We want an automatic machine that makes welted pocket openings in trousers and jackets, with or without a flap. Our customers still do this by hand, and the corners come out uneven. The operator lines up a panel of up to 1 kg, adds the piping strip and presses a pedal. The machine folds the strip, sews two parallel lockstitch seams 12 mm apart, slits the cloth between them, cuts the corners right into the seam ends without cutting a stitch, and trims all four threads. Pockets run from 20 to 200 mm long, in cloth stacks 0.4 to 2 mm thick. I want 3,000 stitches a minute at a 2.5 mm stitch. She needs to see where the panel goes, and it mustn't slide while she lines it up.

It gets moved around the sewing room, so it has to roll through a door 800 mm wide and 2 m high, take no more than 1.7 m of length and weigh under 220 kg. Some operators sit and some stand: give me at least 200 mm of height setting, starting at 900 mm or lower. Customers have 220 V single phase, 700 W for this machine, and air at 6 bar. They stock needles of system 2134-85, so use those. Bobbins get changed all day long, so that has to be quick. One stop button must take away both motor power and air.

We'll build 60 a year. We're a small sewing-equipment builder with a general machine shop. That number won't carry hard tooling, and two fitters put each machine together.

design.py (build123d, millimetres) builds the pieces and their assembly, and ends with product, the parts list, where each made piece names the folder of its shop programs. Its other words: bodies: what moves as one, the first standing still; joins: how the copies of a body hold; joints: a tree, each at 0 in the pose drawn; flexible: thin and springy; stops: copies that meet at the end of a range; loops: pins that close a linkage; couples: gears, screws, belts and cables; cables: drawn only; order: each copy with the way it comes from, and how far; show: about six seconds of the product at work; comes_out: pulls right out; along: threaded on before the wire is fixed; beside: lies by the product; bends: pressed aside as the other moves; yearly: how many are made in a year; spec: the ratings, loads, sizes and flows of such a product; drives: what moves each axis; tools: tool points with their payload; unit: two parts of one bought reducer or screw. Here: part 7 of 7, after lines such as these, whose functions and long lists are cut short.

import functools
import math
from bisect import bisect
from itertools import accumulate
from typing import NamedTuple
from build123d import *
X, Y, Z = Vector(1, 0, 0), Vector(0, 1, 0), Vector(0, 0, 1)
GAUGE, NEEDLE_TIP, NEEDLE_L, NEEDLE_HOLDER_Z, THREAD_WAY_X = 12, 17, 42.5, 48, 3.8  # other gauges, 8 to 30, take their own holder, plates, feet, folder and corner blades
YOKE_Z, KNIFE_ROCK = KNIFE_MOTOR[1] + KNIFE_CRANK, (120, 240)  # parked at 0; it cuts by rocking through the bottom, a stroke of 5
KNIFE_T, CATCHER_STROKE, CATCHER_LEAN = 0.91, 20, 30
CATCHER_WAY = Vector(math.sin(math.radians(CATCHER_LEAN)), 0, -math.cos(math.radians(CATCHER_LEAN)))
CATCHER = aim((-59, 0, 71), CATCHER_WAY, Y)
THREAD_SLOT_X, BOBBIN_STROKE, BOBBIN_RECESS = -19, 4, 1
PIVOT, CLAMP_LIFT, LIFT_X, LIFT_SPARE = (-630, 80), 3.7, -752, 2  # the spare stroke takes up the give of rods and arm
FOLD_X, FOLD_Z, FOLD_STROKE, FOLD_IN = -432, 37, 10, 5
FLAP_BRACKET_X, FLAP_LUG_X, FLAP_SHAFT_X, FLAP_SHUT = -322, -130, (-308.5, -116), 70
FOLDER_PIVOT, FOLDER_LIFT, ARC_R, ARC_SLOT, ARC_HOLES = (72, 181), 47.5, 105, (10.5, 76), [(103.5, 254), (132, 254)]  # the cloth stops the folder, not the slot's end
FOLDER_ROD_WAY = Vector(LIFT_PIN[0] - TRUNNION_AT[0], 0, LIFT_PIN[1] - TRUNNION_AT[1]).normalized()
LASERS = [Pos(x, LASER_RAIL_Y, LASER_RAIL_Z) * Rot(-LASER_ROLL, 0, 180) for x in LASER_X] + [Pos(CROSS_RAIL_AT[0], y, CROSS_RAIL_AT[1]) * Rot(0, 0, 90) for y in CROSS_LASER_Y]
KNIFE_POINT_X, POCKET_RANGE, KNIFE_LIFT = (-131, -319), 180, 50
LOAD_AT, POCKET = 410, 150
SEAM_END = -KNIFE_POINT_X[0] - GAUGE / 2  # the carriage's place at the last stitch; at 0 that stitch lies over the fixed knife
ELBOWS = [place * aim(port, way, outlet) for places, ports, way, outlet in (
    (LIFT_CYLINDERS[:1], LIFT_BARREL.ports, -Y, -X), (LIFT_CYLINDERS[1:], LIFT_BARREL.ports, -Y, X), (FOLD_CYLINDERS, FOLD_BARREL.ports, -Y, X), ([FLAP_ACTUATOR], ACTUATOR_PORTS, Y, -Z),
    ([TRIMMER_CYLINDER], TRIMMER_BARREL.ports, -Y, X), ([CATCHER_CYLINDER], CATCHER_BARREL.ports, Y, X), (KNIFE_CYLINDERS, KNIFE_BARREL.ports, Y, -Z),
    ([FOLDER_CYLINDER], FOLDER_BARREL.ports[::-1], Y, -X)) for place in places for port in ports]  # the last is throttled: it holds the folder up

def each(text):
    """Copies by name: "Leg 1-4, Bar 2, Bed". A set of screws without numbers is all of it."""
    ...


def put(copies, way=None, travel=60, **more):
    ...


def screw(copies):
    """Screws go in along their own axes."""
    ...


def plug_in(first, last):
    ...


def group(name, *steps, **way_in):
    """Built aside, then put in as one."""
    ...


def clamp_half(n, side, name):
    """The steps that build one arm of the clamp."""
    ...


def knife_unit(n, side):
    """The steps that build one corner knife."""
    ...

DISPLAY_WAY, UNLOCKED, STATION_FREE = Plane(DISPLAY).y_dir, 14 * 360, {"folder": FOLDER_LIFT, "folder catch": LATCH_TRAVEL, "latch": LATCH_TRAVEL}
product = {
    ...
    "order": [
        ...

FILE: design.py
        *[step for n in range(1, 5) for step in group(f"leg {n} inside", put(f"Inner leg {n}"), put(f"Castor plate {n}", -Z, 20), put(f"Castor fork {n}, Castor wheel {n}", -Z, 30), way=-Z, travel=480)],
        *screw("Leg bolt"),
        *group("corner cutter", put("Right cutter plate"), put("Cutter rod 1-2", -X, 20), screw("Right cutter rod screw"), group("fixed unit", knife_unit(1, 1), way=-X, travel=400),
               screw("Fixed unit screw"), put("Stop collar 2", -X, 260), group("moving unit", knife_unit(2, -1), put("Belt carrier 2", -Z, 20), screw("Cutter carrier screw"), way=-X, travel=120),
               put("Stop collar 1", -X, 30), put("Left cutter plate", -X, 20), screw("Left cutter rod screw, Stop collar screw"), put("Proximity switch 2", -X, 40), put("Switch nut 2", -X, 25),
               group("cutter drive", put("Cutter motor plate"), group("cutter motor", put("Cutter motor, Cutter motor rotor"), put("Cutter pulley", -Y, 25), screw("Cutter pulley set screw"), way=Y, travel=45),
                     screw("Cutter motor screw"), way=-X, travel=30), screw("Cutter motor plate screw"), put("Idler plate 2", Y, 30), screw("Idler plate screw 3-4"), put("Idler hub 2, Idler 2", -Y, 20), screw("Idler bolt 2"),
               put("Idler nut 2", Y, 20), put("Cutter belt", in_place="threaded"), put("Belt clamp 2", path=[[0, 0, -5], [0, 60, 0]]), screw("Belt clamp screw 5-8"), way=Z, travel=480), *screw("Cutter bolt"),
        *put("Blower", Y, 260), *screw("Blower bolt"), *put("Blower nut 1-4", Z, 15), *put("Stop box, Stop button", Z, 20), *screw("Stop box screw"),
        *put("Left table", Z, 30), *put("Large cable bush 2", Z, 15), *group("right table", put("Right table"), put("Suction box", -Z, 20), put("Suction spigot", -Z, 20), screw("Suction box screw"), way=Z, travel=110), *screw("Table screw"),
        *put("Rear slide plate", Z, 20), *put("Front slide plate", Z, 20), *screw("Slide plate screw"), *put("Cloth guide", Z, 20), *screw("Cloth guide screw"), *put("Hinge bar", Z, 20), *screw("Hinge bar screw"),
        *group("head", put("Head arm"), put("Bar bush 1-2", -Z, 25), put("Bar bush 3-4, Oiler", Z, 25), put("Rocker post", -Y, 100), put("Bearing inner ring 1, Bearing outer ring 1", -Y, 100),
               put("Arm shaft", Y, 420), put("Head pulley", Y, 190), screw("Head pulley set screw 1"), put("Head belt", in_place="threaded"),  # the endless belts are slipped over free shaft ends
               put("Bearing flange", Y, 130), put("Bearing inner ring 2, Bearing outer ring 2", Y, 120), put("Shaft shim 2", Y, 110), put("Sewing motor, Sewing motor rotor", Y, 110), screw("Servo screw"),
               put("Handwheel", Y, 40), screw("Handwheel set screw"), put("Shaft shim 1", -Y, 90), put("Crank", -Y, 90), screw("Crank set screw"),
               group("take-up", put("Take-up lever"), put("Take-up eyelet, Needle bearing 2", -Y, 10), way=X, travel=70),
               group("needle link", put("Needle link"), put("Needle bearing 1, Link bush 1", -Y, 10), way=-Y, travel=70), group("rocker", put("Take-up rocker"), put("Link bush 2-3", -Y, 10), path=[[0, -2, 0], [0, 0, -2], [0, -70, 0]]),
               put("Crank pin, Link pin 1-2", -Y, 80), put("Needle bar stud", -Y, 70), put("Bar 1", Z, 200), screw("Needle bar set screw"),
               group("knife drive", put("Knife bracket"), put("Knife motor, Knife motor rotor", Y, 40), screw("Knife motor screw"), put("Switch nut 5", Z, 10), put("Proximity switch 4", Z, 40),
                     put("Switch nut 4", -Z, 20), put("Knife eccentric", -Y, 30), screw("Eccentric set screw"), way=-X, travel=30), screw("Knife bracket screw"),
               group("catcher", put("Catcher block"), put("Catcher cylinder, Catcher rod", -CATCHER_WAY, 40), put("Thread catcher", CATCHER_WAY, 40), put("Catcher knife", CATCHER_WAY, 40),
                     screw("Catcher knife screw"), put("Catcher leaf", Plane(CATCHER).y_dir, 15), screw("Catcher leaf screw"), plug_in(13, 14), way=-Y, travel=60),
               screw("Catcher block screw"), put("Knife yoke", -Y, 60), put("Eccentric pin", -Y, 30), put("Bar 2", Z, 210), screw("Yoke screw"), put("Knife holder", -Z, 20), screw("Knife holder screw"),
               put("Centre knife", -Y, 30), screw("Centre knife screw"), put("Needle holder", -Z, 20), screw("Needle holder screw"), put("Needle 1-2", -Z, 20), screw("Needle set screw"),
               put("Nose holder", -Z, 20), screw("Nose holder screw"), put("Face plate, Knife cover", -Y, 20), screw("Face screw"), put("Face plug 1-2", -Y, 15),
               put("Thread tension 1-2, Tension knob 1-2, Thread monitor 1-2, Thread guide 1-4", X, 25), group("bed", put("Bed"), put("Pillar dowel 1-2", Z, 15), way=-Z, travel=100), screw("Pillar bolt"),
               group("trimmer", put("Trimmer cylinder, Trimmer rod"), put("Knife dog", -Y, 12), plug_in(11, 12), way=-Z, travel=50), screw("Trimmer screw"),
               group("hook drive", put("Hook shaft"), put("Bearing block 2", Y, 70), put("Bearing inner ring 4, Bearing outer ring 4", Y, 60), put("Hook pulley", Y, 40), screw("Head pulley set screw 2"),
                     put("Bearing block 1", -Y, 150), put("Bearing inner ring 3, Bearing outer ring 3", -Y, 140), put("Hook box 1, Hook box input 1, Hook 1, Bobbin case 1", -Y, 100),
                     put("Hook box 2, Hook box input 2, Hook 2, Bobbin case 2", -Y, 50), way=-Z, travel=80), screw("Hook box screw, Bearing block screw"),
               *[put(name, path=[[0, 0, 6], [-80, 0, 0]]) for name in ("Bobbin leaf", "Leaf spacer", "Bobbin knife")], screw("Bobbin knife screw"),
               *[put(name, path=[[0, 0, 5], [0, -220, 0]]) for name in ("Bed plate", "Throat plate", "Bobbin lid 1-2")], screw("Bed plate screw, Throat plate screw"),
               group("nose", put("Folder nose"), put("Nose sole", -Z, 10), put("Photocell spacer 1-2", Y, 10), put("Photocell", Y, 10), screw("Photocell bolt"), put("Photocell nut 1-2", -Y, 10),
                     way=-Y, travel=100), screw("Nose screw"),
               put("Hinge strap 1-2", Z, 20), put("Spring lug 1", -Z, 20), screw("Hinge strap screw, Spring lug screw 1-2"), way=Z, travel=130), *put("Tilt pin 1", X, 35), *put("Tilt pin 2", -X, 35),
        *put("Spring lug 2", Z, 20), *screw("Spring lug screw 3-4"), *put("Gas spring tube, Gas spring rod", X, 40), *put("Upper spring pin, Lower spring pin", X, 40),
        *put("Hook guard", path=[[0, 0, -36], [40, 0, 0], [0, 0, -100]]), *put("Hook guard screw", -Z, 60), *put("Small cable bush 3", -Z, 15), *screw("Head lock"),
        *group("transport", put("Head plate"), put("Head foot", -Z, 20), screw("End plate screw 1-3"), put("Gooseneck", X, 20), screw("Gooseneck screw"), put("Pole holder", X, 20), screw("Pole holder screw"),
               put("Guide rod 1-2, Tie rod, Buffer 1", -X, 25), screw("Head rod screw"), put("Small cable bush 4", X, 15),
               put("Switch holder", -Z, 20), screw("Switch holder screw"), put("Proximity switch 1", -Z, 20), put("Switch nut 1", -Z, 45),
               group("carriage", put("Carriage"), put("Carriage ball bush 1-2", -X, 70), put("Carriage ball bush 3-4", X, 70), put("Cheek 1-2", -Z, 20), screw("Cheek screw"), put("Deck, Belt carrier 1", Z, 20),
                     screw("Deck screw, Carrier screw"), put("Air distributor, Moving chain end", Z, 20), screw("Distributor screw, Chain end screw"), put("Lift cylinder 1-2, Lift rod 1-2", -Z, 20), screw("Lift cylinder screw"), plug_in(1, 4),
                     put("Clevis 1-2", -Z, 20),
                     group("far arm", clamp_half(1, 1, "Far"), group("flap drive", put("Flap bracket"), put("Flap actuator, Flap actuator shaft", -X, 30), screw("Flap actuator screw"), plug_in(9, 10), way=Y, travel=60),
                           screw("Flap bracket screw"), group("flap", put("Flap shaft"), put("Flap plate", -Y, 20), way=X, travel=30), screw("Flap set screw"), put("Flap lug", X, 30), screw("Flap lug screw"),
                           way=-Z, travel=60),
                     group("near arm", clamp_half(2, -1, "Near"), way=-Z, travel=60), put("Arm washer", -Z, 60), put("Pivot shaft", -Y, 150), put("Pivot washer 1", Y, 20), put("Pivot washer 2", -Y, 20),
                     screw("Pivot screw"), put("Clevis pin 1", Y, 30), put("Clevis pin 2", -Y, 30), way=-X, travel=420),
               group("far end", put("Far plate"), put("Far foot", -Z, 20), screw("End plate screw 4-6"), put("Buffer 2, Idler plate 1", X, 25), screw("Idler plate screw 1-2"), put("Idler hub 1, Idler 1", -Y, 20),
                     screw("Idler bolt 1"), put("Idler nut 1", Y, 20), way=-X, travel=120), screw("Far rod screw"),
               group("tray", put("Chain tray"), put("Fixed chain end", Z, 30), screw("Chain end bolt"), put("Chain end nut 1-2", -Z, 10), way=Y, travel=130), screw("Head tray screw, Far tray screw"),
               group("carriage drive", put("Motor plate"), put("Carriage motor, Carriage motor rotor", Y, 45), screw("Carriage motor screw"), put("Carriage pulley", -Y, 35), screw("Carriage pulley set screw"),
                     way=Z, travel=110), screw("Motor plate screw"), put("Carriage belt", in_place="threaded"), put("Belt clamp 1", path=[[0, 0, -5], [0, 60, 0]]), screw("Belt clamp screw 1-4"), way=Z, travel=320),
        *screw("Foot bolt"),
        *group("cabinet", put("Cabinet"), put("Cabinet floor", -Z, 10), put("Cabinet roof", Z, 10), put("Clinch nut 1-2", path=[[0, -5, 0], [25, 0, 0], [0, 30, 0]]), put("Clinch nut 3-4", path=[[0, -5, 0], [-25, 0, 0], [0, 30, 0]]),
               put("Large cable bush", Z, 15), put("Large cable seal", Z, 15), put("Valve terminal, Air regulator, Small cable bush 1", -X, 20), put("Valve terminal screw, Regulator screw", path=[[35, 0, 0], [0, 200, 0]]), put("Mains gland", X, 20),
               put("Gland nut", path=[[-40, 0, 0], [0, 110, 0]]), screw("Earth bolt 1"), put("Ring terminal 1", -X, 15), put("Earth nut 1", -X, 15),
               put("Contactor 2, Safety relay", path=[[-25, 0, 0], [0, 220, 0]]), put("Motor supply, Control supply, Servo drive, Stepper driver 1-3, Contactor 1, Terminal row, Board standoff 1-6", Y, 220),
               screw("Motor supply screw, Control supply screw, Servo drive screw, Stepper driver screw, Contactor screw, Safety relay screw, Terminal screw, Standoff screw"), put("IO board", Y, 220), screw("Board screw"),
               put("Main switch", path=[[-42, 0, 0], [0, 110, 0]]), put("Main switch handle", X, 20), way=Y, travel=300), *screw("Cabinet bolt"), *put("Cabinet nut 1-4", Z, 15),
        *put("Medium cable bush 1-2", -Z, 15), *put("Medium cable seal 1-2", -Z, 15), *put("Ring terminal 3", -Y, 10), *screw("Earth screw"),
        *group("door", put("Cabinet door"), put("Filter mat 1-2", -Y, 10), screw("Earth bolt 2"), put("Ring terminal 2", -Y, 15), put("Earth nut 2", -Y, 15), way=Y, travel=60), *screw("Door screw"),
        *group("hinge", put("Hinge block"), put("Stop pin, Latch bush", Z, 15), put("Proximity switch 3", -Z, 30), put("Switch nut 3", -Z, 30), way=Z, travel=70), *screw("Hinge block screw"),
        *group("lamp", put("Lamp arm"), put("Needle lamp", -Y, 20), screw("Lamp screw"), way=-Y, travel=40), *put("Ball knob", -Y, 25),
        *group("station", put("Arc plate"), put("Trunnion bush", Y, 15), put("Rail block", Y, 20), screw("Rail block screw"),
               group("housing", put("Pivot housing"), put("Pivot inner ring 1, Pivot outer ring 1", -Y, 10), put("Pivot sleeve", Y, 30), put("Pivot inner ring 2, Pivot outer ring 2", Y, 10), way=Y, travel=20), screw("Housing screw"),
               group("catch", put("Latch body 2, Latch pin 2"), put("Catch nut", -Y, 20), way=Y, travel=20), put("Pivot spacer 1", -Y, 15), put("Pivot spacer 2", Y, 15),
               group("folder", put("Folder bar"), group("blade", put("Folder carrier"), put("Folder blade", -Y, 20), put("Folder sole", -Z, 10), screw("Folder blade screw"), way=-Y, travel=30),
                     put("Boss washer", -Y, 10), put("Pivot boss", -Y, 20), screw("Boss screw"), put("Carrier tongue screw", -Y, 25), way=-Y, travel=30), put("Folder pivot, Guide pin", Y, 70),
               group("folder drive", put("Trunnion"), put("Folder cylinder, Folder rod", -FOLDER_ROD_WAY, 100), put("Folder rod nut", FOLDER_ROD_WAY, 20), put("Rod extension", FOLDER_ROD_WAY, 20),
                     put("Rod end stud", FOLDER_ROD_WAY, 20), put("Rod end, Rod end ball", FOLDER_ROD_WAY, 20), plug_in(19, 19), put("Throttle elbow", Plane(ELBOWS[-1]).z_dir, 8), way=-Y, travel=80), put("Trunnion pin", Y, 25), put("Lift pin", -Y, 30),
               put("Swing arm", X, 90), screw("Arc plate screw"),
               put("Laser rail", X, 40), put("Cross laser rail", Y, 30), screw("Rail set screw, Cross rail set screw"),
               *[put(f"Laser clamp {n}", X if n < 4 else Y, 180) + put(f"Laser {n}", Plane(LASERS[n - 1]).z_dir, 50) + screw(f"Laser clamp screw {n}, Laser set screw {n}") for n in (4, 5, 1, 2, 3)],
               path=[[0, 0, 10], [60, 0, 0], [0, 0, 330]]),
        *put("Thrust washer", Z, 10), *put("Disc spring", Z, 10), *put("Station pin", Z, 40), *put("Latch body 1, Latch pin 1", Z, 30), *put("Cover", Z, 110), *screw("Cover screw"), *put("Cover grip", Z, 10),
        *put("Tray spacer 1-4", Z, 20), *put("Tray", Z, 40), *screw("Tray screw"), *group("post", put("Post foot"), put("Display post", Z, 20), put("Small cable bush 2", Z, 380), way=Z, travel=30), *screw("Post screw"),
        *group("display", put("Display case"), put("Small cable bush 5, Display clamp", DISPLAY_WAY, 20), screw("Display case screw, Display clamp screw"), put("Panel spacer 1-4", -DISPLAY_WAY, 50), screw("Panel spacer screw"),
               group("panel", put("Display panel"), put("Screen", DISPLAY_WAY, 20), put("Keypad", -DISPLAY_WAY, 10), way=-DISPLAY_WAY, travel=40), screw("Panel screw"), way=Z, travel=110),
        *put("Post cap", Z, 20), *put("Thread pole 1", Z, 90), *screw("Pole set screw"),
        *group("dishes", put("Pole collar 1"), put("Pole arm 1", Z, 20), screw("Pole collar screw 1-2, Collar thumb screw 1"), put("Thread dish 1-3", Z, 20), put("Cone spindle 1-3", Z, 20), screw("Spindle screw"),
               way=Z, travel=190),
        *put("Pole sleeve", Z, 40), *put("Thread pole 2", Z, 40), *screw("Sleeve set screw"),
        *group("thread guide", put("Pole collar 2"), put("Pole arm 2", Z, 20), put("Thread eyelet 1-3", Z, 10), screw("Pole collar screw 3-4, Collar thumb screw 2"), way=Z, travel=80),
        *put("Pole cap", Z, 20),
        *put("Cone core 1-2, Cone thread 1-2", Z, 130), *put("Spool core, Spool thread", Z, 30), *put("Pedal, Mains plug, Air plug", Z, 30)],
    "show": [
        {"move": {"far clamp": CLAMP_LIFT, "near clamp": CLAMP_LIFT, "folder": FOLDER_LIFT, "pocket length": KNIFE_POINT_X[0] - KNIFE_POINT_X[1] + GAUGE - POCKET}, "seconds": 0.5},
        {"move": {"carriage": LOAD_AT}, "seconds": 0.9},
        {"move": {"far clamp": 0, "near clamp": 0}, "seconds": 0.3},
        {"move": {"folder": 0}, "seconds": 0.5},
        {"move": {"far fold": FOLD_STROKE, "near fold": FOLD_STROKE, "flap": FLAP_SHUT}, "seconds": 0.3},
        {"move": {"carriage": SEAM_END + POCKET, "centre knife": KNIFE_ROCK[0]}, "seconds": 0.4},
        *[{"move": {"carriage": SEAM_END + POCKET * (5 - k) / 5, "arm shaft": 720 * k, "centre knife": KNIFE_ROCK[k % 2]}, "seconds": 0.35, "steady": True}
          for k in range(1, 6)],
        {"move": {"centre knife": 0}, "seconds": 0.2},
        {"move": {"carriage": 0, "far fold": 0, "near fold": 0, "flap": 0}, "seconds": 0.5},
        {"move": {"thread catcher": CATCHER_STROKE}, "seconds": 0.2},
        {"move": {"thread catcher": 0, "bobbin knife": BOBBIN_STROKE, "fixed knife": KNIFE_LIFT, "moving knife": KNIFE_LIFT}, "seconds": 0.3},
        {"move": {"bobbin knife": 0, "fixed knife": 0, "moving knife": 0}, "seconds": 0.3},
        {"move": {"far clamp": CLAMP_LIFT, "near clamp": CLAMP_LIFT}, "seconds": 0.3}],
    "beside": each("Pedal, Mains plug, Air plug"),
    "spec": {"grams": 200000, "volts": 220, "watts": 700},
}
